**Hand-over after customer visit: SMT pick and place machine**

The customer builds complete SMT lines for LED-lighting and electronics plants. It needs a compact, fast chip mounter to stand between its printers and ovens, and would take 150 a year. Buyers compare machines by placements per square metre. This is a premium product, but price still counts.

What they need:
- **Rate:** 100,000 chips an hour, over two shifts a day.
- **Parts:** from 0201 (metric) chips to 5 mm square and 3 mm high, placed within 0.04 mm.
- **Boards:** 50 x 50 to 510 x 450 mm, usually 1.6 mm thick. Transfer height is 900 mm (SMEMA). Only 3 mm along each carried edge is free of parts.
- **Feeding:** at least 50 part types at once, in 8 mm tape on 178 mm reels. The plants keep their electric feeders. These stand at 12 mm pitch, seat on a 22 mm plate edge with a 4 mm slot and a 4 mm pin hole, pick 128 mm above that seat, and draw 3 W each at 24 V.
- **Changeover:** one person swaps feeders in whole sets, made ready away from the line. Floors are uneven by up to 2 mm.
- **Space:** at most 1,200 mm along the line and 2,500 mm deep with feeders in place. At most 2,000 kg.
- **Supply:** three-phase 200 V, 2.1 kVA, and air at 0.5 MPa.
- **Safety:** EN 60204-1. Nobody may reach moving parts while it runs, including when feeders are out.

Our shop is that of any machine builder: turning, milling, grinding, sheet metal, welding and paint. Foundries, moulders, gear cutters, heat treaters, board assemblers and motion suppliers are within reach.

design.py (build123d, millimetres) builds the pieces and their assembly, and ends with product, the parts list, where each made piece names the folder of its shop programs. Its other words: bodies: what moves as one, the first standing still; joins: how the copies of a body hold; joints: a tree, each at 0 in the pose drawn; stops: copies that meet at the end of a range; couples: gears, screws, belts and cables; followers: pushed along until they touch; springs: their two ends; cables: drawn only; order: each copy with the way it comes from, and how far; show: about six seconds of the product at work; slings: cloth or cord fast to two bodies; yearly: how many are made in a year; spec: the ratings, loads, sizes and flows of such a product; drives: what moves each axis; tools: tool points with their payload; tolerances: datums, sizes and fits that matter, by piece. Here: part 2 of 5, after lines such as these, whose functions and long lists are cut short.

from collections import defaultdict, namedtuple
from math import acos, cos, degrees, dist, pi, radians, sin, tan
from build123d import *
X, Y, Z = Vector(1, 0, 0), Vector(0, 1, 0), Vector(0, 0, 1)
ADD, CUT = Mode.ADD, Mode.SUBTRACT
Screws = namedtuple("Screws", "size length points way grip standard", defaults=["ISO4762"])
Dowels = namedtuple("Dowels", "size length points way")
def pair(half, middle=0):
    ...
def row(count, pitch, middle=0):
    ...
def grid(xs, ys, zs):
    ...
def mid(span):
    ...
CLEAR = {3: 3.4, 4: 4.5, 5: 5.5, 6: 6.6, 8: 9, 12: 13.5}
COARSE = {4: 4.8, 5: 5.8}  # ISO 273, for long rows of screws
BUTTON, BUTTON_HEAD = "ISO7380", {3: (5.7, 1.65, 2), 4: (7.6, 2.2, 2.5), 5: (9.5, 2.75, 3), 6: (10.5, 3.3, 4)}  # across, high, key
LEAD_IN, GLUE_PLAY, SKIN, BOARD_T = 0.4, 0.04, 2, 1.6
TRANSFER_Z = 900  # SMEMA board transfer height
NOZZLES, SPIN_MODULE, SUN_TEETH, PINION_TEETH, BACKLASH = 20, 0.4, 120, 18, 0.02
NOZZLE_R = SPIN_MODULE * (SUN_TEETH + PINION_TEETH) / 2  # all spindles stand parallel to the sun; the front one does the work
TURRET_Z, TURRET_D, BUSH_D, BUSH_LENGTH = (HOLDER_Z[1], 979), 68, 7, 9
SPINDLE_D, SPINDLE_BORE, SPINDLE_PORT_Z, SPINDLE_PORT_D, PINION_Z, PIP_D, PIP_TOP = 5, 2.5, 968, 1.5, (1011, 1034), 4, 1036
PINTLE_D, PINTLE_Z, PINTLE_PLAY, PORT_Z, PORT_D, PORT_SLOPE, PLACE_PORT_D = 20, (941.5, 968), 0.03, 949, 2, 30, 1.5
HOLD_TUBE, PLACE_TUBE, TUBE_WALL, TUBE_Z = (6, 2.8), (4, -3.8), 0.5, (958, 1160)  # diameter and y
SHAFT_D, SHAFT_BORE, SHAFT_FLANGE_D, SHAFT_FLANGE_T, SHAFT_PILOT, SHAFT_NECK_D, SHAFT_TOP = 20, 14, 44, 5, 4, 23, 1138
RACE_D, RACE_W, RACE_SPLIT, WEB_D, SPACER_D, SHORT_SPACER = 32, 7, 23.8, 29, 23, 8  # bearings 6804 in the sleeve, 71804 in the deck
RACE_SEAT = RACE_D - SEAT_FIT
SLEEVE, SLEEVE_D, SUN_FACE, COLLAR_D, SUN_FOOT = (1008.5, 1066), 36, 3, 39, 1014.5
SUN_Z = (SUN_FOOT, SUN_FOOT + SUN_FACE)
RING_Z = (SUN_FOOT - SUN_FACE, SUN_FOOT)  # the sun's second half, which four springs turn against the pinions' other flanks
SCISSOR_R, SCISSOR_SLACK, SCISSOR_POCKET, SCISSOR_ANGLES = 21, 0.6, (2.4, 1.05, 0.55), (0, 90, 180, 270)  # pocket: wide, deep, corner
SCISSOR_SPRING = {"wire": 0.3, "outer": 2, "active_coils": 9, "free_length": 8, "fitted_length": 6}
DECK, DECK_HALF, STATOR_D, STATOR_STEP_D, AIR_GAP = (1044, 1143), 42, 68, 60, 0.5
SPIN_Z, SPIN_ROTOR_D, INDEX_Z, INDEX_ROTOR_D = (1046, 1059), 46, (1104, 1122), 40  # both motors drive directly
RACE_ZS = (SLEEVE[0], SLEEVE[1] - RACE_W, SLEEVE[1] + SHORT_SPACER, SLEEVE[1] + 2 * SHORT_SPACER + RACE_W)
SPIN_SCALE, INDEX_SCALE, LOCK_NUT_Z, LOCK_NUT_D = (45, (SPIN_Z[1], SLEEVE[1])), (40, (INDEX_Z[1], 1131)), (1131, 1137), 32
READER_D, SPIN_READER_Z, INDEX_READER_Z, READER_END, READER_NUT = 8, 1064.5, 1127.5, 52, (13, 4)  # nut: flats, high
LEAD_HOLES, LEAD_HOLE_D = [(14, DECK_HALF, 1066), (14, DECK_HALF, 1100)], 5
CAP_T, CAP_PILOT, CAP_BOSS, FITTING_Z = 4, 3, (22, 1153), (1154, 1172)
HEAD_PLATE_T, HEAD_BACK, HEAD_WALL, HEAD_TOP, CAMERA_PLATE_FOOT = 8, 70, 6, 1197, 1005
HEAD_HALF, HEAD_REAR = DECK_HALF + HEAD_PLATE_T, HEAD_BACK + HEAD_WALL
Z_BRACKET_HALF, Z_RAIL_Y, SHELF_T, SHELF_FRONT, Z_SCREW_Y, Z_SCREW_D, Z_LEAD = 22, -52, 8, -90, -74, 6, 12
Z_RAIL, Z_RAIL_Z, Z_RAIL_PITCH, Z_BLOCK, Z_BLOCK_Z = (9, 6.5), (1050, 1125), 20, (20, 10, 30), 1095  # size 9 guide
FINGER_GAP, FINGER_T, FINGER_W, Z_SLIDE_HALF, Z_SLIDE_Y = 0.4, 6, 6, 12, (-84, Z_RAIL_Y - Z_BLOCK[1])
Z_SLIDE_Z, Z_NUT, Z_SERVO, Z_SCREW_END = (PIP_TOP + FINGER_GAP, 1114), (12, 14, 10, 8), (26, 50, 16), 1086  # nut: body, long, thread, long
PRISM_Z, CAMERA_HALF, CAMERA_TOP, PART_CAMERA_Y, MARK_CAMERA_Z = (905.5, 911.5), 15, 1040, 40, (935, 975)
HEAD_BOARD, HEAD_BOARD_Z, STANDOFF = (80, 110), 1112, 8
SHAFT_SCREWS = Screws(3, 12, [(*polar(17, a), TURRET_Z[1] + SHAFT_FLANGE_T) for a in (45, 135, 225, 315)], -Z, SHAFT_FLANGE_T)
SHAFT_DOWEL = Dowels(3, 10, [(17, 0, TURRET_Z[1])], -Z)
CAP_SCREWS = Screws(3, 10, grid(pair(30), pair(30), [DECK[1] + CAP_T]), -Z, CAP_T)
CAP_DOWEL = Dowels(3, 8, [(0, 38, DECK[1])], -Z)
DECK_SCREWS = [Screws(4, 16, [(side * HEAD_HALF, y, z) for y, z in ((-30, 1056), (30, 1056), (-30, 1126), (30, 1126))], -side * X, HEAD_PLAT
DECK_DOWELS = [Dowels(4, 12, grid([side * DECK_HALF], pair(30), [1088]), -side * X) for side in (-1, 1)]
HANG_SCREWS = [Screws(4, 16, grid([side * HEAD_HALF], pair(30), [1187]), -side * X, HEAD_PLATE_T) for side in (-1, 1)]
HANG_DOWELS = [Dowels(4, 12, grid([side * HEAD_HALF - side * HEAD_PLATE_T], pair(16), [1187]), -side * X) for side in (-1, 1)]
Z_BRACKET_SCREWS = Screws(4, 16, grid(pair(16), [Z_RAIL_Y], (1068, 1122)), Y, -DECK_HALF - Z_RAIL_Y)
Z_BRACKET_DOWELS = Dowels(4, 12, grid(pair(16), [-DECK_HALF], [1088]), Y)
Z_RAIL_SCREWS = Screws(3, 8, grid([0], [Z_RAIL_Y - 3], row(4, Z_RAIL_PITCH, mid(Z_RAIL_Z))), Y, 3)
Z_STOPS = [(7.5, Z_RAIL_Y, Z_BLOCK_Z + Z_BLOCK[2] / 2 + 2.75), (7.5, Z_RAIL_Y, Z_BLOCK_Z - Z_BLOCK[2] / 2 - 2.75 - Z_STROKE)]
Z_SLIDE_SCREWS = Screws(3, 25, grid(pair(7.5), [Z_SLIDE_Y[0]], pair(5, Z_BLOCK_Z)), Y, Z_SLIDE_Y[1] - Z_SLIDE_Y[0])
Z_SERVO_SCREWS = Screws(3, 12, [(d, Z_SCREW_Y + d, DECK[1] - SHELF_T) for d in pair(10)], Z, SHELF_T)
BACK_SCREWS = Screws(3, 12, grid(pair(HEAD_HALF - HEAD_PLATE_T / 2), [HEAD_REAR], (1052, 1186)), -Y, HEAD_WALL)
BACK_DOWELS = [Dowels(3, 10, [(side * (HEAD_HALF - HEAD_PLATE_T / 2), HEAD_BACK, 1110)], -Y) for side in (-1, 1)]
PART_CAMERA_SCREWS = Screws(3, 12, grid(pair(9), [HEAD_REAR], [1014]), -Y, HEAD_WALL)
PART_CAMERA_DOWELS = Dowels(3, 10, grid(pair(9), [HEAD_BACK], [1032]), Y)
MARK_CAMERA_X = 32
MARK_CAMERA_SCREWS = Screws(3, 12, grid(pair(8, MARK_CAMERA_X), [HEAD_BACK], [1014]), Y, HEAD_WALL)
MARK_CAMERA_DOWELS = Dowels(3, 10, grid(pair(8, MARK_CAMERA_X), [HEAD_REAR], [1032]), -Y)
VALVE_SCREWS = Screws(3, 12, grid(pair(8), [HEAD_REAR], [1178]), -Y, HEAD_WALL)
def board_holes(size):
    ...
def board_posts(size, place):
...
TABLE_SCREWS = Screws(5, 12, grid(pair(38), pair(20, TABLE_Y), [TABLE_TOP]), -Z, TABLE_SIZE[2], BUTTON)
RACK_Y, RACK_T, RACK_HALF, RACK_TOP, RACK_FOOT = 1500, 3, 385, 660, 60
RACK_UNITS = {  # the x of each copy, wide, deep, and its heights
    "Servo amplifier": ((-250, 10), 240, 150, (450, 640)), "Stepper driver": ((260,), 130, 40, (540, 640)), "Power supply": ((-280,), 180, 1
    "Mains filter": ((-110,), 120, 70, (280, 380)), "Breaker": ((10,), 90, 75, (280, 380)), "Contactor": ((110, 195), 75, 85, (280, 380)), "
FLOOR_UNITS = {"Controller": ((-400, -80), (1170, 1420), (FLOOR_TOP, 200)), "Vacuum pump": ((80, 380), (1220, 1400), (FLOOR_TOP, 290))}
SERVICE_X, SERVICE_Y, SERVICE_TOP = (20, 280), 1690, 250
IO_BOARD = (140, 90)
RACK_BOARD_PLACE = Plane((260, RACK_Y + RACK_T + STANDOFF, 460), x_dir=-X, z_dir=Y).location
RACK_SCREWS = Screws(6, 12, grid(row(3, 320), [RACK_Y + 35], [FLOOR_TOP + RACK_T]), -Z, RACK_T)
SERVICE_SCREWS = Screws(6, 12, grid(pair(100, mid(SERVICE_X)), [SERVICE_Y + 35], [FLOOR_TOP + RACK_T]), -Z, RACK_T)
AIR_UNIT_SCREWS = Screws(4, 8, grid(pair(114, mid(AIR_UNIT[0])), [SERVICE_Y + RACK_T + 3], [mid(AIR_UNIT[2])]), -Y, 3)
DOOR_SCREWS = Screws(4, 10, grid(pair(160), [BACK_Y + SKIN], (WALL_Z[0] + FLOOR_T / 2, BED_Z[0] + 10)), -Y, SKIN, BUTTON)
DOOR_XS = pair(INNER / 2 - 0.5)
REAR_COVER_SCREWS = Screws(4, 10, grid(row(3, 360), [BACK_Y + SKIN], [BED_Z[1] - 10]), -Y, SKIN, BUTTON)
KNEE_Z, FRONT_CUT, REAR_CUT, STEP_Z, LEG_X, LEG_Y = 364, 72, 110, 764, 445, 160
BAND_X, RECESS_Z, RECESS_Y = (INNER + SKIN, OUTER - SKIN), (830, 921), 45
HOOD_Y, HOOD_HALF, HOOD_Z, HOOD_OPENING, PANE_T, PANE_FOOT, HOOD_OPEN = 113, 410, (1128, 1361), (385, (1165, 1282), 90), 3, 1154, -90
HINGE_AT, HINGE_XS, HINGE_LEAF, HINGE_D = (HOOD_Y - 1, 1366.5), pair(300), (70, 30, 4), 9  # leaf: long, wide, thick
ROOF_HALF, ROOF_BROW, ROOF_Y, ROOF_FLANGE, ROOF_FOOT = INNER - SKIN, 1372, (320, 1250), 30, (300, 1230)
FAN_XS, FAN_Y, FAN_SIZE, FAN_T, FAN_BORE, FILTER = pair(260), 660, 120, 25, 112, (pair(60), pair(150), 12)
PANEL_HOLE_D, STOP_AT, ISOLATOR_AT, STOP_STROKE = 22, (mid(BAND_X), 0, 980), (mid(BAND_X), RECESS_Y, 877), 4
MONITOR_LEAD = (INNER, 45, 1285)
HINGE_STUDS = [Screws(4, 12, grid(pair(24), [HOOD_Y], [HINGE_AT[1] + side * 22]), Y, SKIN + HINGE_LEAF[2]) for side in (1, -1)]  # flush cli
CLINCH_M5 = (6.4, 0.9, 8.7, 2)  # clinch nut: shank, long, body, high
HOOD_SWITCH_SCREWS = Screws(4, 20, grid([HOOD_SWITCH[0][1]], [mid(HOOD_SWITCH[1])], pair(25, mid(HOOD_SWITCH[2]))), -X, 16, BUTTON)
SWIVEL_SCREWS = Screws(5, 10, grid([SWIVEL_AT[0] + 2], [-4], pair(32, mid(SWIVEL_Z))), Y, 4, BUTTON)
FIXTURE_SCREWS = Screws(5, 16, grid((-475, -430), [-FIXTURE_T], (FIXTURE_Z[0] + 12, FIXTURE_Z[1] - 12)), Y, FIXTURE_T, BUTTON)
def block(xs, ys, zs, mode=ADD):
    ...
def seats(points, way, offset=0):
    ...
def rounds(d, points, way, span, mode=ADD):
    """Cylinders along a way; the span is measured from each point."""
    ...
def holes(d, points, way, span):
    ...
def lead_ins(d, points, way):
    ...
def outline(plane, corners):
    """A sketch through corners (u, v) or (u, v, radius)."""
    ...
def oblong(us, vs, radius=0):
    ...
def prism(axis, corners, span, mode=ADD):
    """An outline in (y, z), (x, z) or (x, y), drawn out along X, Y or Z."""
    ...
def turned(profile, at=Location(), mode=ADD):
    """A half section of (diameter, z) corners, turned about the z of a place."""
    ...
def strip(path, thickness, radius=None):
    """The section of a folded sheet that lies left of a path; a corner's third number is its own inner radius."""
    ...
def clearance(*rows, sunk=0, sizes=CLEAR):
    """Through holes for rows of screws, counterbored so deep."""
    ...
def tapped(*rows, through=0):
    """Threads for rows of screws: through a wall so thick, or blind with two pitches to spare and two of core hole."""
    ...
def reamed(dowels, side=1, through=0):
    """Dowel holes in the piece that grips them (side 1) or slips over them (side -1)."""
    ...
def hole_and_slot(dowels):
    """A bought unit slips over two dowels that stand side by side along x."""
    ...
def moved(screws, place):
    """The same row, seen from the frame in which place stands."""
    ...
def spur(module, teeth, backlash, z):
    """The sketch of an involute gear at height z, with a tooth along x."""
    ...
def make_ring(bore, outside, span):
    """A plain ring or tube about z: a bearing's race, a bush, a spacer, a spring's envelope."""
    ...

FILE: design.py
def make_turret_shaft():
    seat, flange = TURRET_Z[1], TURRET_Z[1] + SHAFT_FLANGE_T
    with BuildPart() as shaft:
        turned([(SHAFT_BORE, seat - SHAFT_PILOT), (PINTLE_D - 0.02, seat - SHAFT_PILOT), (PINTLE_D - 0.02, seat), (SHAFT_FLANGE_D, seat), (SHAFT_FLANGE_D, flange), (SHAFT_NECK_D, flange),
                (SHAFT_NECK_D, SLEEVE[0]), (SHAFT_D, SLEEVE[0]), (SHAFT_D, SHAFT_TOP - LEAD_IN), (SHAFT_D - 2 * LEAD_IN, SHAFT_TOP), (SHAFT_BORE, SHAFT_TOP)])
        clearance(SHAFT_SCREWS)
        reamed(SHAFT_DOWEL, -1, SHAFT_FLANGE_T)
    return shaft.part


def make_spacer(length):
    return make_ring(SHAFT_D + 0.05, SPACER_D, (0, length))


def scissor_pockets(side):
    """Half pockets for the scissor springs: each spring bears on one end in the sun (side 1) and on the other in the ring."""
    (wide, deep, corner), half = SCISSOR_POCKET, SCISSOR_SPRING["fitted_length"] / 2
    pocket = outline(Plane.XY.offset(SUN_FOOT), oblong(pair(wide / 2, SCISSOR_R), sorted((-side * half, side * (half + SCISSOR_SLACK))), corner))
    for angle in SCISSOR_ANGLES:
        extrude(Rot(0, 0, angle) * pocket, deep, dir=side * Z, mode=CUT)


def make_sun_sleeve():
    foot, top = SLEEVE
    with BuildPart() as sleeve:
        extrude(spur(SPIN_MODULE, SUN_TEETH, BACKLASH, SUN_FOOT), SUN_FACE)
        rounds(SLEEVE_D, [(0, 0, 0)], Z, SLEEVE)
        rounds(COLLAR_D, [(0, 0, 0)], Z, (SUN_Z[1], SPIN_Z[0]))
        turned([(0, foot), (RACE_SEAT + 2 * LEAD_IN, foot), (RACE_SEAT, foot + LEAD_IN), (RACE_SEAT, foot + RACE_W), (WEB_D, foot + RACE_W), (WEB_D, top - RACE_W), (RACE_SEAT, top - RACE_W),
                (RACE_SEAT, top - LEAD_IN), (RACE_SEAT + 2 * LEAD_IN, top), (0, top)], mode=CUT)
        scissor_pockets(1)
    return sleeve.part


def make_sun_ring():
    with BuildPart() as ring:
        extrude(spur(SPIN_MODULE, SUN_TEETH, BACKLASH, RING_Z[0]), SUN_FACE)
        holes(SLEEVE_D + GLUE_PLAY, [(0, 0, 0)], Z, RING_Z)
        scissor_pockets(-1)
    return ring.part


def make_sun_collar():
    return make_ring(SLEEVE_D + GLUE_PLAY, COLLAR_D, (SLEEVE[0], RING_Z[0] - 0.05))


def make_ring_reader():
    """A threaded encoder head, its face at the origin."""
    with BuildPart() as reader:
        rounds(READER_D, [(0, 0, 0)], Z, (0, READER_END - SPIN_SCALE[0] / 2))
    return reader.part


def make_deck():
    (foot, top), lower, upper = DECK, RACE_ZS[2], RACE_ZS[3] + RACE_W
    with BuildPart() as deck:
        prism("Z", oblong(pair(DECK_HALF), pair(DECK_HALF), 3), DECK)
        for d, span in ((STATOR_D, (foot, SPIN_Z[1])), (STATOR_STEP_D, (SPIN_Z[1], lower)), (RACE_SEAT, (lower, lower + RACE_W)), (WEB_D, (lower, upper)),
                        (RACE_SEAT, (upper - RACE_W, upper)), (STATOR_STEP_D, (upper, INDEX_Z[0])), (STATOR_D, (INDEX_Z[0], top))):
            holes(d, [(0, 0, 0)], Z, span)
        for z, way in ((foot, Z), (top, -Z)):
            lead_ins(STATOR_D, [(0, 0, z)], way)
        holes(READER_D, grid([0], [DECK_HALF], (SPIN_READER_Z, INDEX_READER_Z)), -Y, (0, 14))
        holes(LEAD_HOLE_D, LEAD_HOLES, -Y, (0, 18))
        tapped(CAP_SCREWS, Z_BRACKET_SCREWS, *DECK_SCREWS)
        for dowels in (CAP_DOWEL, Z_BRACKET_DOWELS, *DECK_DOWELS):
            reamed(dowels)
    return deck.part


def make_head_cap():
    """Shuts the motor's room, and holds the distributor still by its two tubes."""
    with BuildPart() as cap:
        turned([(0, DECK[1] - CAP_PILOT), (STATOR_D - 0.04, DECK[1] - CAP_PILOT), (STATOR_D - 0.04, DECK[1]), (0, DECK[1])])
        prism("Z", oblong(pair(DECK_HALF - 0.5), pair(DECK_HALF), 12), (DECK[1], DECK[1] + CAP_T))
        rounds(CAP_BOSS[0], [(0, 0, 0)], Z, (DECK[1], CAP_BOSS[1]))
        for tube, y in (HOLD_TUBE, PLACE_TUBE):
            holes(tube + 0.05, [(0, y, 0)], Z, TUBE_Z)
        clearance(CAP_SCREWS)
        reamed(CAP_DOWEL, -1, CAP_T)
    return cap.part


def make_head_plate():
    with BuildPart() as plate:
        prism("X", oblong((-DECK_HALF, HEAD_BACK), (DECK[0], HEAD_TOP)), (DECK_HALF, HEAD_HALF))
        prism("X", oblong((-20, 58), (1140, 1174), 8), (DECK_HALF, HEAD_HALF), CUT)
        clearance(DECK_SCREWS[1], HANG_SCREWS[1])
        tapped(BACK_SCREWS)
        reamed(BACK_DOWELS[1])
        for dowels in (DECK_DOWELS[1], HANG_DOWELS[1]):
            reamed(dowels, -1, HEAD_PLATE_T)
    return plate.part


def make_camera_plate():
    with BuildPart() as plate:
        prism("Y", oblong(pair(HEAD_HALF + 2), (CAMERA_PLATE_FOOT, HEAD_TOP - 2), 3), (HEAD_BACK, HEAD_REAR))
        prism("Y", oblong(pair(26), (1075, 1150), 8), (HEAD_BACK, HEAD_REAR), CUT)
        clearance(BACK_SCREWS, PART_CAMERA_SCREWS, MARK_CAMERA_SCREWS, VALVE_SCREWS)
        tapped(board_posts(HEAD_BOARD, HEAD_BOARD_PLACE)[0], through=HEAD_WALL)
        for dowels, side in ((BACK_DOWELS[0], -1), (BACK_DOWELS[1], -1), (PART_CAMERA_DOWELS, 1), (MARK_CAMERA_DOWELS, 1)):
            reamed(dowels, side, HEAD_WALL)
    return plate.part


def make_part_camera():
    """Looks up at the rear station through a prism under the raised tips."""
    with BuildPart() as camera:
        block(pair(CAMERA_HALF), (PART_CAMERA_Y, HEAD_BACK), (PRISM_Z[1] + 20, CAMERA_TOP))
        block(pair(7), (PART_CAMERA_Y, PART_CAMERA_Y + 16), (PRISM_Z[0], CAMERA_TOP))
        block(pair(7), (NOZZLE_R - 6, PART_CAMERA_Y), PRISM_Z)
        holes(9, [(0, NOZZLE_R, PRISM_Z[1])], -Z, (0, 0.5))
        tapped(PART_CAMERA_SCREWS)
        hole_and_slot(PART_CAMERA_DOWELS)
    return camera.part


def make_mark_camera():
    axis = [(MARK_CAMERA_X, HEAD_REAR + CAMERA_HALF, 0)]
    with BuildPart() as camera:
        block(pair(CAMERA_HALF, MARK_CAMERA_X), (HEAD_REAR, HEAD_REAR + 2 * CAMERA_HALF), (MARK_CAMERA_Z[1], CAMERA_TOP))
        rounds(20, axis, Z, MARK_CAMERA_Z)
        rounds(36, axis, Z, (MARK_CAMERA_Z[0], MARK_CAMERA_Z[0] + 10))
        tapped(MARK_CAMERA_SCREWS)
        hole_and_slot(MARK_CAMERA_DOWELS)
    return camera.part


def make_unit(room, *rows):
    """A bought unit in a plain case with tapped holes."""
    with BuildPart() as unit:
        block(*room)
        tapped(*rows)
    return unit.part


def make_board(size):
    with BuildPart() as board:
        block(pair(size[0] / 2), pair(size[1] / 2), (0, BOARD_T))
        holes(3.2, [(x, y, 0) for x, y in board_holes(size)], Z, (0, BOARD_T))
    return board.part


def make_standoff():
    with BuildPart() as standoff:
        with BuildSketch():
            RegularPolygon(2.5, 6, major_radius=False)
        extrude(amount=STANDOFF)
        rounds(3, [(0, 0, 0)], Z, (-6, 0))
        holes(3, [(0, 0, STANDOFF)], -Z, (0, 6))
    return standoff.part


def make_z_bracket():
    shelf = DECK[1] - SHELF_T
    with BuildPart() as bracket:
        prism("X", [(-DECK_HALF, DECK[0]), (-DECK_HALF, DECK[1]), (SHELF_FRONT, DECK[1]), (SHELF_FRONT, shelf), (Z_RAIL_Y, shelf), (Z_RAIL_Y, DECK[0])], pair(Z_BRACKET_HALF))
        holes(Z_SERVO[2], [(0, Z_SCREW_Y, 0)], Z, (shelf, DECK[1]))
        clearance(Z_BRACKET_SCREWS, Z_SERVO_SCREWS)
        tapped(Z_RAIL_SCREWS, Screws(3, 6, Z_STOPS, Y, 0), through=Z_BRACKET_SCREWS.grip)
        reamed(Z_BRACKET_DOWELS, -1, Z_BRACKET_SCREWS.grip)
    return bracket.part


def rail_section(wide, high, play=0):
    """A profile rail with its two raceways, standing on v = 0."""
    half = [(wide / 2 + play, 0), (wide / 2 + play, 0.5 * high), (0.4 * wide + play, 0.65 * high), (wide / 2 + play, 0.8 * high), (wide / 2 + play, high + play)]
    return half + [(-u, v) for u, v in half[::-1]]


def make_z_rail():
    with BuildPart() as rail:
        prism("Z", [(u, Z_RAIL_Y - v) for u, v in rail_section(*Z_RAIL)], Z_RAIL_Z)
        holes(6, Z_RAIL_SCREWS.points, -Y, (0, Z_RAIL[1]))
        clearance(Z_RAIL_SCREWS)
    return rail.part


def make_z_block():
    span = pair(Z_BLOCK[2] / 2, Z_BLOCK_Z)
    with BuildPart() as slider:
        block(pair(Z_BLOCK[0] / 2), (Z_SLIDE_Y[1], Z_RAIL_Y - 2), span)
        prism("Z", [(u, Z_RAIL_Y - v) for u, v in rail_section(*Z_RAIL, 0.03)], span, CUT)
        tapped(Z_SLIDE_SCREWS)
    return slider.part


def make_z_slide():
    (foot, top), (front, back), end = Z_SLIDE_Z, Z_SLIDE_Y, -NOZZLE_R + PIP_D / 2 + 0.5
    with BuildPart() as slide:
        block(pair(Z_SLIDE_HALF), Z_SLIDE_Y, Z_SLIDE_Z)
        prism("Z", [(Z_SLIDE_HALF, back), (FINGER_W / 2, -NOZZLE_R - 12, 8), (FINGER_W / 2, end), (-FINGER_W / 2, end), (-FINGER_W / 2, -NOZZLE_R - 12, 8), (-Z_SLIDE_HALF, back)], (foot, foot + FINGER_T))
        holes(Z_NUT[2], [(0, Z_SCREW_Y, top)], -Z, (0, Z_NUT[3] + 2))
        holes(Z_NUT[2] - 1, [(0, Z_SCREW_Y, top)], -Z, (0, top - Z_SCREW_END + 2))
        clearance(Z_SLIDE_SCREWS)
    return slide.part


def make_z_servo():
    side, long, pilot = Z_SERVO
    with BuildPart() as servo:
        prism("Z", oblong(pair(side / 2), pair(side / 2, Z_SCREW_Y), 2), (DECK[1], DECK[1] + long))
        rounds(pilot - 0.02, [(0, Z_SCREW_Y, DECK[1])], -Z, (0, 2))
        holes(Z_SCREW_D + 0.04, [(0, Z_SCREW_Y, DECK[1])], Z, (-2, 20))
        tapped(Z_SERVO_SCREWS)
    return servo.part


def make_rod(d, span):
    with BuildPart() as rod:
        rounds(d, [(0, 0, 0)], Z, span)
    return rod.part


def make_screw_nut(bore, body, long, spigot, reach):
    """The nut of a ball screw or lead screw, on its threaded spigot."""
    with BuildPart() as nut:
        turned([(bore + 0.04, -reach), (spigot, -reach), (spigot, 0), (body, 0), (body, long), (bore + 0.04, long)])
    return nut.part


# ================================================================ Gantry

def make_cross_member():
    """One milled face carries rail, magnets and scale, and lies on the base's seat pads."""
    with BuildPart() as member:
        block(pair(MEMBER_HALF), pair(MEMBER_W / 2), MEMBER_Z)
        block(pair(MEMBER_HALF), (X_RAIL_Y - X_RAIL[0] / 2, X_RAIL_Y + X_RAIL[0] / 2 + 1), (MEMBER_Z[0], MEMBER_Z[0] + RAIL_SEAT), CUT)
        clearance(MEMBER_BOLTS, sunk=MEMBER_Z[1] - MEMBER_BOLTS.points[0][2])
        reamed(MEMBER_DOWELS, -1)
        tapped(X_RAIL_SCREWS, X_TRACK_SCREWS, CHAIN_ARM_SCREWS, ROOF_FOOT_SCREWS)
    return member.part


def make_x_rail():
    with BuildPart() as rail:
        prism("X", [(X_RAIL_Y + u, MEMBER_Z[0] + RAIL_SEAT - v) for u, v in rail_section(*X_RAIL)], pair(X_RAIL_HALF))
        clearance(X_RAIL_SCREWS, sunk=X_RAIL[1])
    return rail.part


def make_x_track():
    with BuildPart() as track:
        block(pair(X_TRACK[2]), pair(X_TRACK[0] / 2, X_TRACK_Y), (MEMBER_Z[0] - X_TRACK[1], MEMBER_Z[0]))
        clearance(X_TRACK_SCREWS, sunk=X_TRACK[1], sizes=COARSE)
    return track.part


def only(screws, count, first=0):
    return screws._replace(points=screws.points[first:first + count])


def make_x_block():
    span = pair(X_BLOCK[2] / 2, X_BLOCK_XS[0])
    with BuildPart() as slider:
        block(span, pair(X_BLOCK[0] / 2, X_RAIL_Y), (SADDLE_TOP, SADDLE_TOP + X_BLOCK[1] - 4.6))
        prism("X", [(X_RAIL_Y + u, MEMBER_Z[0] + RAIL_SEAT - v) for u, v in rail_section(*X_RAIL, 0.03)], span, CUT)
        tapped(X_BLOCK_SCREWS)
    return slider.part


def make_bumper(across, high):
    with BuildPart() as bumper:
        turned([(0, -BUMPER_SHANK), (6, -BUMPER_SHANK), (6, 0), (across, 0), (across, high), (0, high)])
    return bumper.part


def make_stop_bracket():
    """Holds a Y stopper in line with the carriage, under the beam's end."""
    (inner, thick), face, back, low = STOP_BRACKET_FOOT, STOP_BRACKET_FACE, STOP_BRACKET_FACE + STOP_BRACKET_T, BEAM_FOOT - STOP_BRACKET_DROP
    with BuildPart() as bracket:
        prism("X", [(inner, BEAM_FOOT), (inner, BEAM_FOOT - thick), (face, BEAM_FOOT - thick), (face, low), (back, low), (back, BEAM_FOOT)], pair(STOP_BRACKET_HALF))
        clearance(STOP_BRACKET_SCREWS)
        tapped(Y_STOPPER, through=STOP_BRACKET_T)
    return bracket.part


def make_saddle():
    """Fits either beam: the beam lies under one end or the other."""
    with BuildPart() as saddle:
        prism("Z", oblong(pair(SADDLE_HALF[0]), pair(SADDLE_HALF[1]), 6), (BEAM_TOP, SADDLE_TOP))
        clearance(X_BLOCK_SCREWS, X_COIL_SCREWS, X_READER_SCREWS, sunk=6)
        holes(CLEAR[6], grid(row(3, 2 * SADDLE_SHIFT), pair(SADDLE_BOLT_Y), [BEAM_TOP]), Z, (0, SADDLE_T))
        holes(SADDLE_DOWELS.size, SADDLE_PINS, Z, (0, SADDLE_T))
        tapped(*X_DOGS)
    return saddle.part


def beam_casting(stock=0):
    """A ribbed trough, with stock on its rail face and its top."""
    (wide, long, high), draft = BEAM_SIZE, tan(radians(BEAM_DRAFT))
    ribs = sorted([*[(y, BEAM_RIB + 4) for y in BEAM_BOLT_YS], *[(y, BEAM_RIB - 4) for y in (X_CHAIN_Y, Y_CHAIN_Y, JUNCTION_Y)]])
    walls = [BEAM_WALL + draft * high - long / 2, *[end for y, thick in ribs for end in pair(thick / 2, y)], long / 2 - BEAM_WALL - draft * high]
    with BuildPart() as casting:
        extrude(outline(Plane.XY.offset(BEAM_FOOT - stock), oblong(pair(wide / 2 + draft * stock), pair(long / 2 + draft * stock), 8)), high + 2 * stock, taper=BEAM_DRAFT)
        for ends in zip(walls[::2], walls[1::2]):
            pocket = oblong(pair(wide / 2 - draft * high - BEAM_WALL + draft * stock), (ends[0] - draft * stock, ends[1] + draft * stock), 10 + draft * stock)
            extrude(outline(Plane.XY.offset(BEAM_TOP + stock), pocket), BEAM_FLOOR - high - stock, taper=BEAM_DRAFT, mode=CUT)
        fillet([edge for edge in casting.edges() if abs(edge.center().Z - BEAM_FOOT - BEAM_FLOOR) < 0.01], 4)
    return casting.part

def make_beam():
    with BuildPart() as beam:
        add(beam_casting())
        for x in Y_RAIL_XS:
            block((x - Y_RAIL[0] / 2, x + Y_RAIL[0] / 2 + 1), pair(BEAM_SIZE[1]), (BEAM_FOOT, BEAM_FOOT + RAIL_SEAT), CUT)
        tapped(Y_RAIL_SCREWS, Y_TRACK_SCREWS, STOP_BRACKET_SCREWS, moved(STOP_BRACKET_SCREWS, HALF_TURN), SADDLE_SCREWS, Y_CHAIN_SCREWS[0], X_CHAIN_SCREWS[1], JUNCTION_SCREWS)
        reamed(SADDLE_DOWELS)
    return beam.part


def y_rail_section(play=0):
    return [(Y_RAIL_XS[0] + u, BEAM_FOOT + RAIL_SEAT - v) for u, v in rail_section(*Y_RAIL, play)]


def make_y_rail():
    with BuildPart() as rail:
        prism("Y", y_rail_section(), pair(Y_RAIL_HALF))
        clearance(Y_RAIL_SCREWS, sunk=Y_RAIL[1])
    return rail.part


def make_y_track():
    with BuildPart() as track:
        block(pair(Y_TRACK[0] / 2), pair(Y_TRACK[2]), (BEAM_FOOT - Y_TRACK[1], BEAM_FOOT))
        clearance(Y_TRACK_SCREWS, sunk=Y_TRACK[1], sizes=COARSE)
    return track.part


def y_block_screws():
    return Y_BLOCK_SCREWS._replace(points=[p for p in Y_BLOCK_SCREWS.points if p[0] < 0 and p[1] < 0])


def make_y_block():
    span = pair(Y_BLOCK[2] / 2, Y_BLOCK_YS[0])
    with BuildPart() as slider:
        block(pair(Y_BLOCK[0] / 2, Y_RAIL_XS[0]), span, (CARRIAGE_TOP, CARRIAGE_TOP + Y_BLOCK[1] - 4.3))
        prism("Y", y_rail_section(0.03), span, CUT)
        tapped(y_block_screws())
    return slider.part


def make_carriage():
    (wide, long), (reach, wing) = CARRIAGE_HALF, CARRIAGE_WING
    with BuildPart() as carriage:
        prism("Z", [(-wide, -long), (wide, -long), (wide, -wing, 8), (reach, -wing), (reach, wing), (wide, wing, 8), (wide, long), (-wide, long)], (HEAD_TOP, CARRIAGE_TOP))
        for side in (-1, 1):
            block((side * DECK_HALF, side * (DECK_HALF - CARRIAGE_RIB[0])), pair(DECK_HALF), (HEAD_TOP - CARRIAGE_RIB[1], HEAD_TOP))
        clearance(Y_BLOCK_SCREWS, Y_COIL_SCREWS, Y_READER_SCREWS, sunk=4.5)
        clearance(HEAD_PLUG_SCREWS)
        holes(18, [(Y_CHAIN_X, -8, HEAD_TOP)], Z, (0, CARRIAGE_TOP - HEAD_TOP))
        tapped(*HANG_SCREWS, through=CARRIAGE_RIB[0])
        tapped(Y_CHAIN_SCREWS[1])
        for dowels in HANG_DOWELS:
            reamed(dowels)
    return carriage.part


def loop_section(top_end, bottom_end, bend, levels, inset):
    """A cable carrier seen from the side: two runs, joined by a half circle at bend."""
    (low, high), deep = (levels[0] + inset, levels[1] - inset), CHAIN[1] - 2 * inset
    outer = (high - low) / 2 - 0.01
    return [(bottom_end, low), (bend + outer, low, outer), (bend + outer, high, outer), (top_end, high),
            (top_end, high - deep), (bend + outer - deep, high - deep, outer - deep), (bend + outer - deep, low + deep, outer - deep), (bottom_end, low + deep)]


def y_chain_ends(side):
    """Where the upper run starts, where the lower run starts, and the middle of the bend, along the beam."""
    carriage = (HEAD_YS[side] - GANTRY_Y) * (1 if side == "left" else -1)
    return Y_CHAIN_Y - CHAIN_TAB / 2, carriage + CHAIN_TAB, (Y_CHAIN_RUN + carriage) / 2


def make_y_chain(side):
    (top, bottom, bend), levels = y_chain_ends(side), (CARRIAGE_TOP, Y_CHAIN_TOP)
    with BuildPart() as chain:
        prism("X", loop_section(top, bottom, bend, levels, 0), pair(CHAIN[0] / 2, Y_CHAIN_X))
        prism("X", loop_section(top, bottom, bend, levels, CHAIN_WALL), pair(CHAIN[0] / 2 - CHAIN_WALL, Y_CHAIN_X), CUT)
        block(pair(CHAIN[0] / 2, Y_CHAIN_X), (bottom - CHAIN_TAB + 4, bottom), (CARRIAGE_TOP, CARRIAGE_TOP + CHAIN_WALL))
        block(pair(CHAIN[0] / 2, Y_CHAIN_X), pair(CHAIN_TAB / 2, Y_CHAIN_Y), (Y_CHAIN_TOP, BEAM_TOP + CHAIN_WALL))
        block((12, Y_CHAIN_X), pair(CHAIN_TAB / 2, Y_CHAIN_Y), (BEAM_TOP, BEAM_TOP + CHAIN_WALL))
        clearance(Y_CHAIN_SCREWS[0], moved(Y_CHAIN_SCREWS[1], Pos(0, bottom - CHAIN_TAB, 0)))
    return chain.part


def x_chain_ends():
    return X_CHAIN_START + CHAIN_TAB, HEAD_XS["left"] + CHAIN_TAB / 2 + 2, (X_CHAIN_RUN + HEAD_XS["left"]) / 2


def make_x_chain():
    (top, bottom, bend), levels = x_chain_ends(), X_CHAIN_Z
    with BuildPart() as chain:
        prism("Y", loop_section(top, bottom, bend, levels, 0), pair(CHAIN[0] / 2, X_CHAIN_Y))
        prism("Y", loop_section(top, bottom, bend, levels, CHAIN_WALL), pair(CHAIN[0] / 2 - CHAIN_WALL, X_CHAIN_Y), CUT)
        block((bottom - CHAIN_TAB - 4, bottom), pair(CHAIN[0] / 2, X_CHAIN_Y), (BEAM_TOP, BEAM_TOP + CHAIN_WALL))
        block((bottom, bottom + X_CHAIN_RISER[0]), pair(CHAIN[0] / 2, X_CHAIN_Y), (BEAM_TOP, levels[0]))
        block((top, top + 20), pair(30, X_CHAIN_Y), (CHAIN_ARM_TOP, CHAIN_ARM_TOP + CHAIN_WALL))
        clearance(X_CHAIN_SCREWS[0], moved(X_CHAIN_SCREWS[1], Pos(HEAD_XS["left"], 0, 0)))
    return chain.part


def make_chain_arm():
    with BuildPart() as arm:
        prism("Z", oblong(pair(CHAIN_ARM_HALF), pair(MEMBER_SPAN / 2 + 20), 5), (MEMBER_Z[1], CHAIN_ARM_TOP))
        clearance(*[moved(CHAIN_ARM_SCREWS, Pos(0, y, 0)) for y in pair(MEMBER_SPAN / 2)])
        tapped(X_CHAIN_SCREWS[0], moved(X_CHAIN_SCREWS[0], Rot(0, 0, 180)), through=CHAIN_ARM_T)
    return arm.part


def make_footed(room, screws, foot=12):
    """A bought unit whose case has a foot for the screws at each of its two ends along x."""
    axis = "XYZ".index(next(name for name, way in zip("XYZ", (X, Y, Z)) if abs(way.dot(screws.way)) > 0.5))
    level = screws.points[0][axis]
    with BuildPart() as unit:
        block((room[0][0] + foot, room[0][1] - foot), *room[1:])
        block(*[(level, level + screws.grip * tuple(screws.way)[axis]) if n == axis else span for n, span in enumerate(room)])
        clearance(screws)
    return unit.part


X_COIL = (pair(X_COIL_HALF), pair(X_TRACK[0] / 2, X_TRACK_Y), (SADDLE_TOP, MEMBER_Z[0] - X_TRACK[1] - MAGNET_GAP))
X_SCALE = (pair(X_RAIL_HALF), pair(SCALE_W / 2, X_SCALE_Y), (MEMBER_Z[0] - SCALE_T, MEMBER_Z[0]))
X_READER = (pair(18, 40), pair(7, X_SCALE_Y), (SADDLE_TOP, MEMBER_Z[0] - SCALE_T - MAGNET_GAP))
Y_COIL = (pair(Y_TRACK[0] / 2), pair(Y_COIL_HALF), (CARRIAGE_TOP, BEAM_FOOT - Y_TRACK[1] - MAGNET_GAP))
Y_SCALE = (pair(SCALE_W / 2 - 1, Y_SCALE_X), pair(Y_TRACK[2]), (BEAM_FOOT - SCALE_T, BEAM_FOOT))
Y_READER = (pair(5, Y_SCALE_X - 1), pair(18), (CARRIAGE_TOP, BEAM_FOOT - SCALE_T - MAGNET_GAP))


def make_box(room):
    with BuildPart() as box:
        block(*room)
    return box.part


# ================================================================ Base

def wall_screws(side, points):
    return Screws(4, 10, [(side * OUTER, y, z) for y, z in points], -side * X, SKIN, BUTTON)


def upper_panel_screws(side):
    """The right panel is the left one turned end for end."""
    return wall_screws(side, [(y if side < 0 else DEPTH - y, z) for y, z in UPPER_PANEL_SCREWS])


def shifted(screws, xs):
    return [moved(screws, Pos(x, 0, 0)) for x in xs]


def make_side_frame(side):
    (front, back), foot, seat, span = FRAME_Y, WALL_Z[0], MEMBER_Z[0] - SEAT_PAD[1], [side * x for x in FRAME_X]
    skids = [corner for a, b in SKID_YS for corner in ((a, foot), (a, SKID_Z), (b, SKID_Z), (b, foot))]
    notches = [corner for y in MEMBER_YS[::-1] for b, a in [pair(MEMBER_W / 2 + 25, y)[::-1]] for corner in ((b, FRAME_TOP), (b, seat, 10), (a, seat, 10), (a, FRAME_TOP))]
    stud = [(FOOT_YS[1] - 20, foot), (FOOT_YS[1] - 20, foot + 40, 10), (FOOT_YS[1] + 20, foot + 40, 10), (FOOT_YS[1] + 20, foot)]
    with BuildPart() as frame:
        prism("X", [(front, foot), *skids, *stud, (back, foot), (back, FRAME_TOP), *notches, (front, FRAME_TOP)], span)
        for window in FRAME_WINDOWS:
            prism("X", oblong(*window, 25), span, CUT)
        prism("X", [(860, 160, 25), (1310, 160, 25), (1310, 660, 25), (1200, 660), (1200, BED_Z[0] - 2, 8), (812, BED_Z[0] - 2, 8), (812, 572, 8), (860, 572)], span, CUT)
        tapped(wall_screws(side, FRONT_CHEEK_SCREWS + REAR_CHEEK_SCREWS + LOWER_PANEL_SCREWS), upper_panel_screws(side), X_STOPPERS[side])
    return frame.part


def make_seat_pad():
    """Milled, drilled and reamed in the welded base: the four of them are the gantry's datum."""
    with BuildPart() as pad:
        block(pair(SEAT_PAD[0] / 2, MEMBER_BOLT_X), pair(MEMBER_W / 2), (MEMBER_Z[0] - SEAT_PAD[1], MEMBER_Z[0]))
        tapped(MEMBER_BOLTS)
        reamed(MEMBER_DOWELS)
    return pad.part


def make_bed_pad():
    """Milled in the same set-up as the seat pads: the conveyor's datum."""
    with BuildPart() as pad:
        block([-x for x in BED_PAD[0]], BED_PAD[1], (BED_Z[1], PAD_TOP))
        tapped(*[moved(STAND_SCREWS, Pos(0, y, 0)) for y in STAND_YS], through=BED_PAD[2])
    return pad.part


def deck_plan(front):
    """Bed and floor, cut back for the rear pillars."""
    half = [(FRAME_X[0], front), (FRAME_X[0], SEAM_YS[1] - 4), (INNER - 2, SEAM_YS[1] - 4, 8), (INNER - 2, BACK_Y)]
    return half + [(-x, *rest) for x, *rest in half[::-1]]


def guide_places():
    """The outer guide of the right dock as drawn, and the other turned end for end."""
    return [HERE, Pos(0, 2 * mid(GUIDE_Y), 0) * HALF_TURN]


def guide_screws():
    return [GUIDE_SCREWS, moved(GUIDE_SCREWS, Pos(-2 * GUIDE_BOLT_X, 0, 0))]


def make_bed():
    docks = TROLLEY_XS.values()
    with BuildPart() as bed:
        prism("Z", deck_plan(BED_FRONT), BED_Z)
        prism("Z", oblong(*LOOM_HOLE, 25), BED_Z, CUT)
        for x in docks:
            prism("Z", oblong([x + u for u in TAPE_SLOT[0]], TAPE_SLOT[1], 8), BED_Z, CUT)
        tapped(*[r for screws in (*guide_screws(), FIXED_BLADE_SCREWS, CUTTER_SCREWS, DOCK_SOCKET_SCREWS) for r in shifted(screws, docks)])
        tapped(*shifted(LIFT_SCREWS, TABLE_XS), *shifted(DOOR_SCREWS, DOOR_XS), REAR_COVER_SCREWS)
    return bed.part


def floor_screws(name):
    xs, ys, _ = FLOOR_UNITS[name]
    return Screws(6, 12, grid((xs[0] + 7, xs[1] - 7), (ys[0] + 25, ys[1] - 25), [FLOOR_TOP + 3]), -Z, 3)


def make_floor_plate():
    with BuildPart() as floor:
        prism("Z", deck_plan(BULKHEAD_Y[0]), (WALL_Z[0], FLOOR_TOP))
        for side in (-1, 1):
            prism("Z", oblong(pair(20, side * FOOT_X), pair(20, FOOT_YS[1]), 8), (WALL_Z[0], FLOOR_TOP), CUT)
        holes(GLAND_D, GLAND_POINTS, -Z, (0, FLOOR_T))
        tapped(RACK_SCREWS, SERVICE_SCREWS, EARTH_SCREW, *map(floor_screws, FLOOR_UNITS), through=FLOOR_T)
        tapped(*shifted(DOOR_SCREWS, DOOR_XS))
    return floor.part


def make_bulkhead():
    with BuildPart() as wall:
        block(pair(FRAME_X[0]), BULKHEAD_Y, (FLOOR_TOP, BED_Z[0]))
        for x in (-430, 0, 430):  # cable ways
            prism("Y", oblong(pair(20, x), (610, 670), 12), BULKHEAD_Y, CUT)
        tapped(*shifted(CHUTE_SCREWS, TROLLEY_XS.values()), through=BULKHEAD_Y[1] - BULKHEAD_Y[0])
    return wall.part


def make_foot_pad():
    wide, long, thick = PAD_SIZE
    with BuildPart() as pad:
        prism("Z", oblong(pair(wide / 2), (-PAD_FOOT_Y, long - PAD_FOOT_Y - 40), 8), (WALL_Z[0] - thick, WALL_Z[0]))
        holes(20, [(0, 0, WALL_Z[0])], -Z, (0, thick))
    return pad.part


def make_foot():
    with BuildPart() as foot:
        turned([(0, 0), (FOOT_D, 0), (FOOT_D, 14, 6), (56, 24), (40, 24), (40, 32), (20, 32), (20, 110), (0, 110)])
    return foot.part


def make_nut(size, flats, high):
    with BuildPart() as nut:
        with BuildSketch():
            RegularPolygon(flats / 2, 6, major_radius=False)
            Circle(size / 2, mode=CUT)
        extrude(amount=high)
    return nut.part


# ================================================================ Docks and cutters

def make_dock_guide():
    """The bank rides up the ledge's ramp, off its trolley, and in under the lip."""
    (front, back), (long, high), (flat, half, rise), middle = GUIDE_Y, LEDGE_RAMP, GUIDE_LIP, mid(GUIDE_Y)
    flank, ledge, lip = BANK_HALF + GUIDE_PLAY, BANK_Z[0], BANK_Z[1] + GUIDE_PLAY
    with BuildPart() as guide:
        block((flank, GUIDE_X[1]), GUIDE_Y, (BED_Z[1], GUIDE_TOP))
        prism("X", [(front, BED_Z[1]), (back, BED_Z[1]), (back, ledge - high), (back - long, ledge), (front + long, ledge), (front, ledge - high)], (LEDGE_X, flank))
        prism("X", [(middle - half, GUIDE_TOP), (middle - half, lip + rise), (middle - flat, lip), (middle + flat, lip), (middle + half, lip + rise), (middle + half, GUIDE_TOP)], (GUIDE_X[0], flank))
        clearance(GUIDE_SCREWS, GUIDE_SCREWS._replace(points=[(x, 2 * mid(GUIDE_Y) - y, z) for x, y, z in GUIDE_SCREWS.points]), sunk=6.5)
        tapped(Screws(4, 8, grid([GUIDE_BOLT_X], GUIDE_TAP_YS, [GUIDE_TOP]), -Z, 0))
        holes(LOCK_NOSE_D, [(LOCK_X, mid(GUIDE_Y), GUIDE_TOP)], -Z, (0, GUIDE_TOP - BANK_Z[1]))
    return guide.part


def make_lock_case():
    with BuildPart() as case:
        turned([(LOCK_PIN_D, -8), (LOCK_NOSE_D, -8), (LOCK_NOSE_D, 0), (16, 0), (16, 40), (0, 40), (0, 10 + LOCK_STROKE), (12.06, 10 + LOCK_STROKE), (12.06, 6), (LOCK_PIN_D, 6)])
    return case.part


def make_lock_pin():
    with BuildPart() as pin:
        turned([(0, -20), (LOCK_PIN_D - 3, -20), (LOCK_PIN_D - 0.04, -17), (LOCK_PIN_D - 0.04, 6), (12, 6), (12, 10), (0, 10)])
    return pin.part


def make_cylinder_case(room, screws, mouths, way, stroke, bore):
    """A twin-rod air cylinder on two feet."""
    with BuildPart() as case:
        add(make_footed(room, screws, 14))
        holes(bore / 2 + 0.05, mouths, -way, (0, 6))
        holes(bore + 0.05, mouths, -way, (6, 10 + stroke))
    return case.part


def make_cylinder_slide(room, screws, mouths, way, stroke, bore):
    with BuildPart() as slide:
        add(make_unit(room, screws))
        rounds(bore / 2, mouths, -way, (0, 6 + stroke))
        rounds(bore, mouths, -way, (6 + stroke, 10 + stroke))
    return slide.part


CUTTER_RODS = (grid(pair(22), [CUTTER_CASE[1][0]], [mid(CUTTER_PLATE[2])]), -Y, CUT_STROKE, 32)
LIFT_RODS = (grid(pair(22), [TABLE_Y], [LIFT_CASE[2][1]]), Z, TABLE_LIFT, 20)


def make_fixed_blade():
    (back, edge), foot, top = FIXED_BLADE_Y, BED_Z[1], BED_Z[1] + BLADE_T
    with BuildPart() as blade:
        prism("X", [(back, foot), (edge - BLADE_T / tan(radians(BLADE_BEVEL)), foot), (edge, top), (back, top)], pair(BLADE_HALF))
        clearance(FIXED_BLADE_SCREWS)
    return blade.part


def make_moving_blade():
    """Its edge is a shallow V, so that it shears two tapes at a time."""
    with BuildPart() as blade:
        block(pair(BLADE_HALF), MOVING_BLADE_Y, (BLADE_TOP, BLADE_TOP + BLADE_T))
        for side in (-1, 1):
            split(bisect_by=Plane((0, MOVING_BLADE_Y[0], BLADE_TOP), z_dir=Y.rotate(Axis.Z, side * BLADE_RAKE) * tan(radians(BLADE_BEVEL)) - Z))
        clearance(MOVING_BLADE_SCREWS)
    return blade.part


def make_tape_chute():
    """Two folded sides lead the cuttings into the trolley's bin."""
    foot, knee = (Vector(0, *point) for point in CHUTE_PATH[:2])
    slope = Plane(foot, x_dir=X, z_dir=X.cross(knee - foot))
    with BuildPart() as chute:
        prism("X", strip(CHUTE_PATH, SKIN), pair(CHUTE_HALF))
        for side in (-1, 1):
            edge = [(side * CHUTE_MOUTH, 0), (side * CHUTE_HALF, CHUTE_FUNNEL)]
            extrude(outline(slope, [*edge, (side * CHUTE_HALF, 0)]), 2 * SKIN, both=True, mode=CUT)
            start, end = (slope.from_local_coords(point) for point in edge[::side])
            section = Plane(start, x_dir=(end - start).cross(slope.z_dir), z_dir=start - end)
            extrude(outline(section, strip([(-SKIN, 0), (2 * SKIN, 0), (2 * SKIN, CHUTE_SIDE)], SKIN)), (end - start).length, dir=end - start)
        clearance(CHUTE_SCREWS)
    return chute.part


def make_reject_cup():
    with BuildPart() as cup:
        turned([(CLEAR[4], 0), (CUP_D, 0), (CUP_D, CUP_H), (CUP_D - 4, CUP_H), (CUP_D - 4, CUP_FLOOR), (CLEAR[4], CUP_FLOOR)])
    return cup.part


# ================================================================ Conveyor; a rail's pieces are drawn about its inner face

def bush_places(y):
    return seats(grid(pair(WAY_X), [y], [WAY_Z]), Y)


def make_conveyor_rail():
    (foot, waist, top), span = RAIL_Z, (-RAIL_T, 0)
    half = [(340, waist, 10), (372, foot), (RAIL_HALF, foot), (RAIL_HALF, top)]
    with BuildPart() as rail:
        prism("Y", half + [(-x, *rest) for x, *rest in half[::-1]], span)
        for d, xs, z in ((PULLEY_RACE[2] + GLUE_PLAY, [-PULLEY_X], PULLEY_Z), (6, [PULLEY_X], PULLEY_Z), (WAY_BUSH[0], pair(WAY_X), WAY_Z), (LEAD_NUT[2], pair(LEAD_X), WAY_Z)):
            holes(d, grid(xs, [0], [z]), Y, span)
        clearance(RAIL_SCREWS)
        tapped(STRIP_SCREWS, *[moved(SENSOR_SCREWS, Pos(x, -FRONT_RAIL_Y, 0)) for x in SENSOR_XS], through=RAIL_T)
        tapped(*[moved(BUSH_SCREWS, place) for place in bush_places(0)], through=RAIL_T)
        tapped(LIP_SCREWS)
    return rail.part


def make_linear_bush():
    body, span, flange, thick = WAY_BUSH
    with BuildPart() as bush:
        rounds(body - 0.02, [(0, 0, 0)], Z, span)
        prism("Z", oblong(pair(flange / 2), pair(flange / 2), 4), (0, thick))
        holes(WAY_D + 0.03, [(0, 0, 0)], Z, span)
        clearance(BUSH_SCREWS)
    return bush.part


def make_belt_strip():
    with BuildPart() as bar:
        block(pair(STRIP_HALF), (0, STRIP_T), STRIP_Z)
        clearance(STRIP_SCREWS)
    return bar.part


def make_rail_lip():
    with BuildPart() as lip:
        prism("Z", oblong(pair(LIP_HALF), (-RAIL_T - 1, LIP_REACH), 1), (RAIL_Z[2], RAIL_Z[2] + LIP_T))
        clearance(LIP_SCREWS)
    return lip.part


def make_belt():
    with BuildPart() as belt:
        with BuildSketch(Plane.XZ.offset(-BELT_Y[0])):
            with Locations((0, PULLEY_Z)):
                SlotCenterToCenter(2 * PULLEY_X, PULLEY_D + 2 * BELT_T)
                SlotCenterToCenter(2 * PULLEY_X, PULLEY_D, mode=CUT)
        extrude(amount=BELT_Y[0] - BELT_Y[1])
    return belt.part


def pulley_rim():
    return [(PULLEY_D, 0.5), (PULLEY_D, LIP_REACH - 0.4), (PULLEY_D + 1.4, LIP_REACH - 0.4), (PULLEY_D + 1.4, LIP_REACH)]


def make_drive_pulley():
    with BuildPart() as pulley:
        turned([(0, -PULLEY_RACE[3]), (PULLEY_RACE[0] + 0.012, -PULLEY_RACE[3]), (PULLEY_RACE[0] + 0.012, 0), (17, 0), (17, 0.5), *pulley_rim(), (0, LIP_REACH)])
        with BuildSketch():
            RegularPolygon((HEX_AF + HEX_PLAY) / 2, 6, major_radius=False)
        extrude(amount=10, both=True, mode=CUT)
    return pulley.part


def make_idler():
    with BuildPart() as idler:
        turned([(8.04, 0.5), *pulley_rim(), (8.04, LIP_REACH)])
    return idler.part


def make_idler_stud():
    with BuildPart() as stud:
        turned([(0, -7), (6, -7), (6, 0), (11, 0), (11, 0.45), (8, 0.45), (8, LIP_REACH + 0.05), (11, LIP_REACH + 0.05), (11, LIP_REACH + 1), (0, LIP_REACH + 1)])
    return stud.part


def stepper_places():
    """The conveyor's motor and the left width motor, on the rear stand."""
    return [Pos(-PULLEY_X, MOTOR_FACE, PULLEY_Z), Pos(-LEAD_X, MOTOR_FACE, WAY_Z)]


def make_conveyor_stand():
    top, foot, span = PULLEY_Z + NEMA / 2 + 2, PAD_TOP + STAND_FOOT, (0, STAND_T)
    with BuildPart() as stand:
        prism("Y", [(-340, PAD_TOP), (-340, foot), (-378, foot, 7), (-378, WAY_Z + 23), (-447, WAY_Z + 23, 7), (-447, top), (-RAIL_HALF, top), (-RAIL_HALF, PAD_TOP)], span)
        holes(WAY_D, [(-WAY_X, 0, WAY_Z)], Y, span)
        holes(ROD_SCREW.size, ROD_SCREW.points, -Z, (-1, ROD_SCREW.length + WAY_D / 2))
        for place in [Pos(0, -STAND_YS[1], 0) * place for place in stepper_places()]:
            holes(NEMA_PILOT, [place.position], -Y, span)
            clearance(moved(STEPPER_SCREWS, place))
        tapped(moved(RAIL_SCREWS, Pos(0, STAND_T + RAIL_T, 0)), through=STAND_T)
        clearance(STAND_SCREWS)
    return stand.part


def make_stepper(shaft):
    with BuildPart() as motor:
        prism("Y", oblong(pair(NEMA / 2), pair(NEMA / 2), 4), (0, NEMA_LONG))
        rounds(NEMA_PILOT - 0.04, [(0, 0, 0)], -Y, (0, 2))
        holes(shaft + 0.04, [(0, 0, 0)], Y, (-2, 25))
        tapped(STEPPER_SCREWS)
    return motor.part


def make_stepper_shaft():
    with BuildPart() as shaft:
        rounds(JOURNAL_D, [(0, 0, 0)], Y, (-NEMA_SHAFT, 25))
        block(pair(3), (-NEMA_SHAFT, -6), (JOURNAL_D / 2 - 0.5, 3), CUT)
    return shaft.part


def make_lead_screw():
    end = STAND_YS[0] + STAND_T - MOTOR_FACE
    with BuildPart() as screw:
        rounds(LEAD_D, [(0, 0, 0)], Y, (end + 0.5, 25))
        rounds(JOURNAL_D, [(0, 0, 0)], Y, (end - 10, end + 0.5))
    return screw.part


HEX_Y = (STAND_YS[0] + STAND_T + 0.5, MOTOR_FACE - 4)
HEX_DOWEL = Dowels(JOURNAL_D, 20, [(-PULLEY_X, HEX_Y[0], PULLEY_Z)], Y)


def make_hexagon_shaft():
    """Drawn along z from its front end."""
    long = HEX_Y[1] - HEX_Y[0]
    with BuildPart() as shaft:
        with BuildSketch():
            RegularPolygon(HEX_AF / 2, 6, major_radius=False)
        extrude(amount=long)
        holes(JOURNAL_D, [(0, 0, 0)], Z, (0, HEX_DOWEL.length / 2 + 1.5))
        holes(JOURNAL_D, [(0, 0, long)], -Z, (0, NEMA_SHAFT - 2))
        holes(3, [(0, 0, HEX_SCREW.points[0][1] - HEX_Y[0])], -Y, (0, HEX_AF))
    return shaft.part


def make_support_table():
    with BuildPart() as table:
        prism("Z", oblong(pair(TABLE_SIZE[0] / 2), pair(TABLE_SIZE[1] / 2, TABLE_Y), 5), (LIFT_PLATE[2][1], TABLE_TOP))
        clearance(TABLE_SCREWS)
    return table.part


def make_support_pin():
    top = TRANSFER_Z + 0.4 - TABLE_LIFT - TABLE_TOP
    with BuildPart() as pin:
        turned([(0, 0), (16, 0), (16, 12), (6, 16), (6, top - 8), (2, top), (0, top)])
    return pin.part


# ================================================================ Electrics

def rack_room(name):
    xs, wide, deep, zs = RACK_UNITS[name]
    return (pair(wide / 2), (RACK_Y + RACK_T, RACK_Y + RACK_T + deep), zs)


def rack_screws(name):
    xs, ys, zs = rack_room(name)
    return Screws(4, 8, grid(pair(xs[1] - 6), [ys[0] + 3], [mid(zs)]), -Y, 3)


def make_rack_unit(name):
    return make_footed(rack_room(name), rack_screws(name))

def make_rack_plate():
    with BuildPart() as plate:
        prism("X", strip([(RACK_Y, RACK_TOP), (RACK_Y, FLOOR_TOP), (RACK_Y + RACK_FOOT, FLOOR_TOP)], RACK_T), pair(RACK_HALF))
        prism("Y", oblong(pair(120), (170, 230), 15), (RACK_Y, RACK_Y + RACK_T), CUT)
        clearance(RACK_SCREWS)
        tapped(*[r for name, (xs, *_) in RACK_UNITS.items() for r in shifted(rack_screws(name), xs)], board_posts(IO_BOARD, RACK_BOARD_PLACE)[0], through=RACK_T)
    return plate.part


def make_service_bracket():
    with BuildPart() as bracket:
        prism("X", strip([(SERVICE_Y, SERVICE_TOP), (SERVICE_Y, FLOOR_TOP), (SERVICE_Y + RACK_FOOT, FLOOR_TOP)], RACK_T), SERVICE_X)
        clearance(SERVICE_SCREWS)
        tapped(AIR_UNIT_SCREWS, through=RACK_T)
    return bracket.part


def make_gland():
    with BuildPart() as gland:
        turned([(12.2, -10), (GLAND_D, -10), (GLAND_D, 0), (26, 0), (26, 18), (18, 26), (12.2, 26)])
    return gland.part


# ================================================================ Pillars and panels

def pillar_edge(cut=FRONT_CUT):
    """A front pillar's face, from the seam on top to the foot."""
    return [(SEAM_YS[0], WALL_Z[1]), (0, WALL_Z[1], CORNER_R), (0, KNEE_Z, 2 * SKIN), (cut, WALL_Z[0])]


def pillar_wall(corners, span, notched=False):
    prism("X", corners, span)
    if notched:
        prism("X", oblong((-10, RECESS_Y), RECESS_Z, SKIN), span, CUT)


def band_section(edge):
    return strip([(y, z, *[r - SKIN for r in radius]) for y, z, *radius in edge], SKIN)


def make_pillar_cheek(notched=False):
    """Drawn on the right; the left one has no notch."""
    with BuildPart() as cheek:
        pillar_wall([*pillar_edge(), (SEAM_YS[0], WALL_Z[0])], (OUTER - SKIN, OUTER), notched)
        clearance(wall_screws(1, FRONT_CHEEK_SCREWS))
    return cheek.part


def front_band(side, edge):
    prism("X", band_section(edge), [side * x for x in BAND_X])
    block((0, side * (LEG_X + SKIN)), pair(LEG_Y), (0, STEP_Z), CUT)


def clinch_holes(screws):
    holes(CLINCH_M5[0], screws.points, screws.way, (screws.grip, screws.grip + SKIN))


def make_clinch_nut():
    shank, long, body, high = CLINCH_M5
    with BuildPart() as nut:
        turned([(5, -long), (shank, -long), (shank, 0), (body, 0), (body, high), (5, high)])
    return nut.part


def make_left_band():
    with BuildPart() as band:
        front_band(-1, pillar_edge())
        clinch_holes(FIXTURE_SCREWS)
    return band.part


def make_right_upper_band():
    with BuildPart() as band:
        front_band(1, [*pillar_edge()[:2], (0, RECESS_Z[1] + SKIN)])
        holes(PANEL_HOLE_D + 0.3, [STOP_AT], Y, (0, SKIN))
        clinch_holes(SWIVEL_SCREWS)
    return band.part


def make_right_lower_band():
    with BuildPart() as band:
        front_band(1, [(0, RECESS_Z[0] - SKIN), *pillar_edge()[2:]])
    return band.part


def make_isolator_plate():
    with BuildPart() as plate:
        prism("X", strip([(0, RECESS_Z[1]), (RECESS_Y, RECESS_Z[1]), (RECESS_Y, RECESS_Z[0]), (0, RECESS_Z[0])], SKIN), BAND_X)
        holes(PANEL_HOLE_D + 0.3, [ISOLATOR_AT], Y, (0, SKIN))
    return plate.part


def make_pillar_liner(side):
    with BuildPart() as liner:
        pillar_wall([*pillar_edge()[:2], (0, STEP_Z), (SEAM_YS[0], STEP_Z)], (side * INNER, side * BAND_X[0]), side > 0)
        if side < 0:
            tapped(HOOD_SWITCH_SCREWS, through=SKIN)
        else:
            holes(16, [MONITOR_LEAD], X, (0, SKIN))
    return liner.part


def make_leg_liner():
    with BuildPart() as liner:
        pillar_wall([(LEG_Y, STEP_Z), (0, STEP_Z), *pillar_edge()[2:], (LEG_Y, WALL_Z[0])], (LEG_X, LEG_X + SKIN))
    return liner.part


def rearward(corners):
    return [(DEPTH - y, *rest) for y, *rest in corners]


def make_rear_wall(span, screws=()):
    with BuildPart() as wall:
        pillar_wall(rearward([*pillar_edge(REAR_CUT), (SEAM_YS[0], WALL_Z[0])]), span)
        clearance(*screws)
    return wall.part


def make_rear_cheek():
    return make_rear_wall((OUTER - SKIN, OUTER), [wall_screws(1, REAR_CHEEK_SCREWS)])


def make_rear_liner():
    return make_rear_wall((INNER, BAND_X[0]))


def make_rear_band():
    with BuildPart() as band:
        prism("X", rearward(band_section(pillar_edge(REAR_CUT))), BAND_X)
    return band.part


PANEL_Y = (SEAM_YS[0] + SEAM, SEAM_YS[1] - SEAM)


def make_upper_panel():
    with BuildPart() as panel:
        prism("Y", strip([(-INNER - 0.5, WALL_Z[1]), (-OUTER, WALL_Z[1]), (-OUTER, SEAM_Z + SEAM / 2)], SKIN), PANEL_Y)
        clearance(upper_panel_screws(-1))
    return panel.part


def make_lower_panel():
    span = (-OUTER, SKIN - OUTER)
    with BuildPart() as panel:
        block(span, PANEL_Y, (WALL_Z[0], SEAM_Z - SEAM / 2))
        for opening in (BOARD_OPENING, DARK_PLATE):
            prism("X", oblong(*opening, 3), span, CUT)
        holes(PEEP_D, grid([-OUTER], PEEP_YS, [PEEP_Z]), X, (0, SKIN))
        clearance(wall_screws(-1, LOWER_PANEL_SCREWS))
    return panel.part


def make_blanking_plate():
    with BuildPart() as plate:
        prism("X", oblong(*[(low - 9, high + 9) for low, high in DARK_PLATE], 4), pair(SKIN / 2))
    return plate.part


# ================================================================ Roof, rear and hood

def roof_line():
    return [(ROOF_Y[1], WALL_Z[1] + SKIN), (ROOF_Y[1], HEIGHT), (ROOF_Y[0], HEIGHT), (HOOD_Y, WALL_Z[1]), (HOOD_Y, ROOF_BROW)]


def fan_centres():
    return grid([0], pair(FAN_SIZE / 2, FAN_Y), [HEIGHT])


def stud_points(n):
    """The hinges' studs in the roof (0) or in the hood (1)."""
    return [point for studs in shifted(HINGE_STUDS[n], HINGE_XS) for point in studs.points]
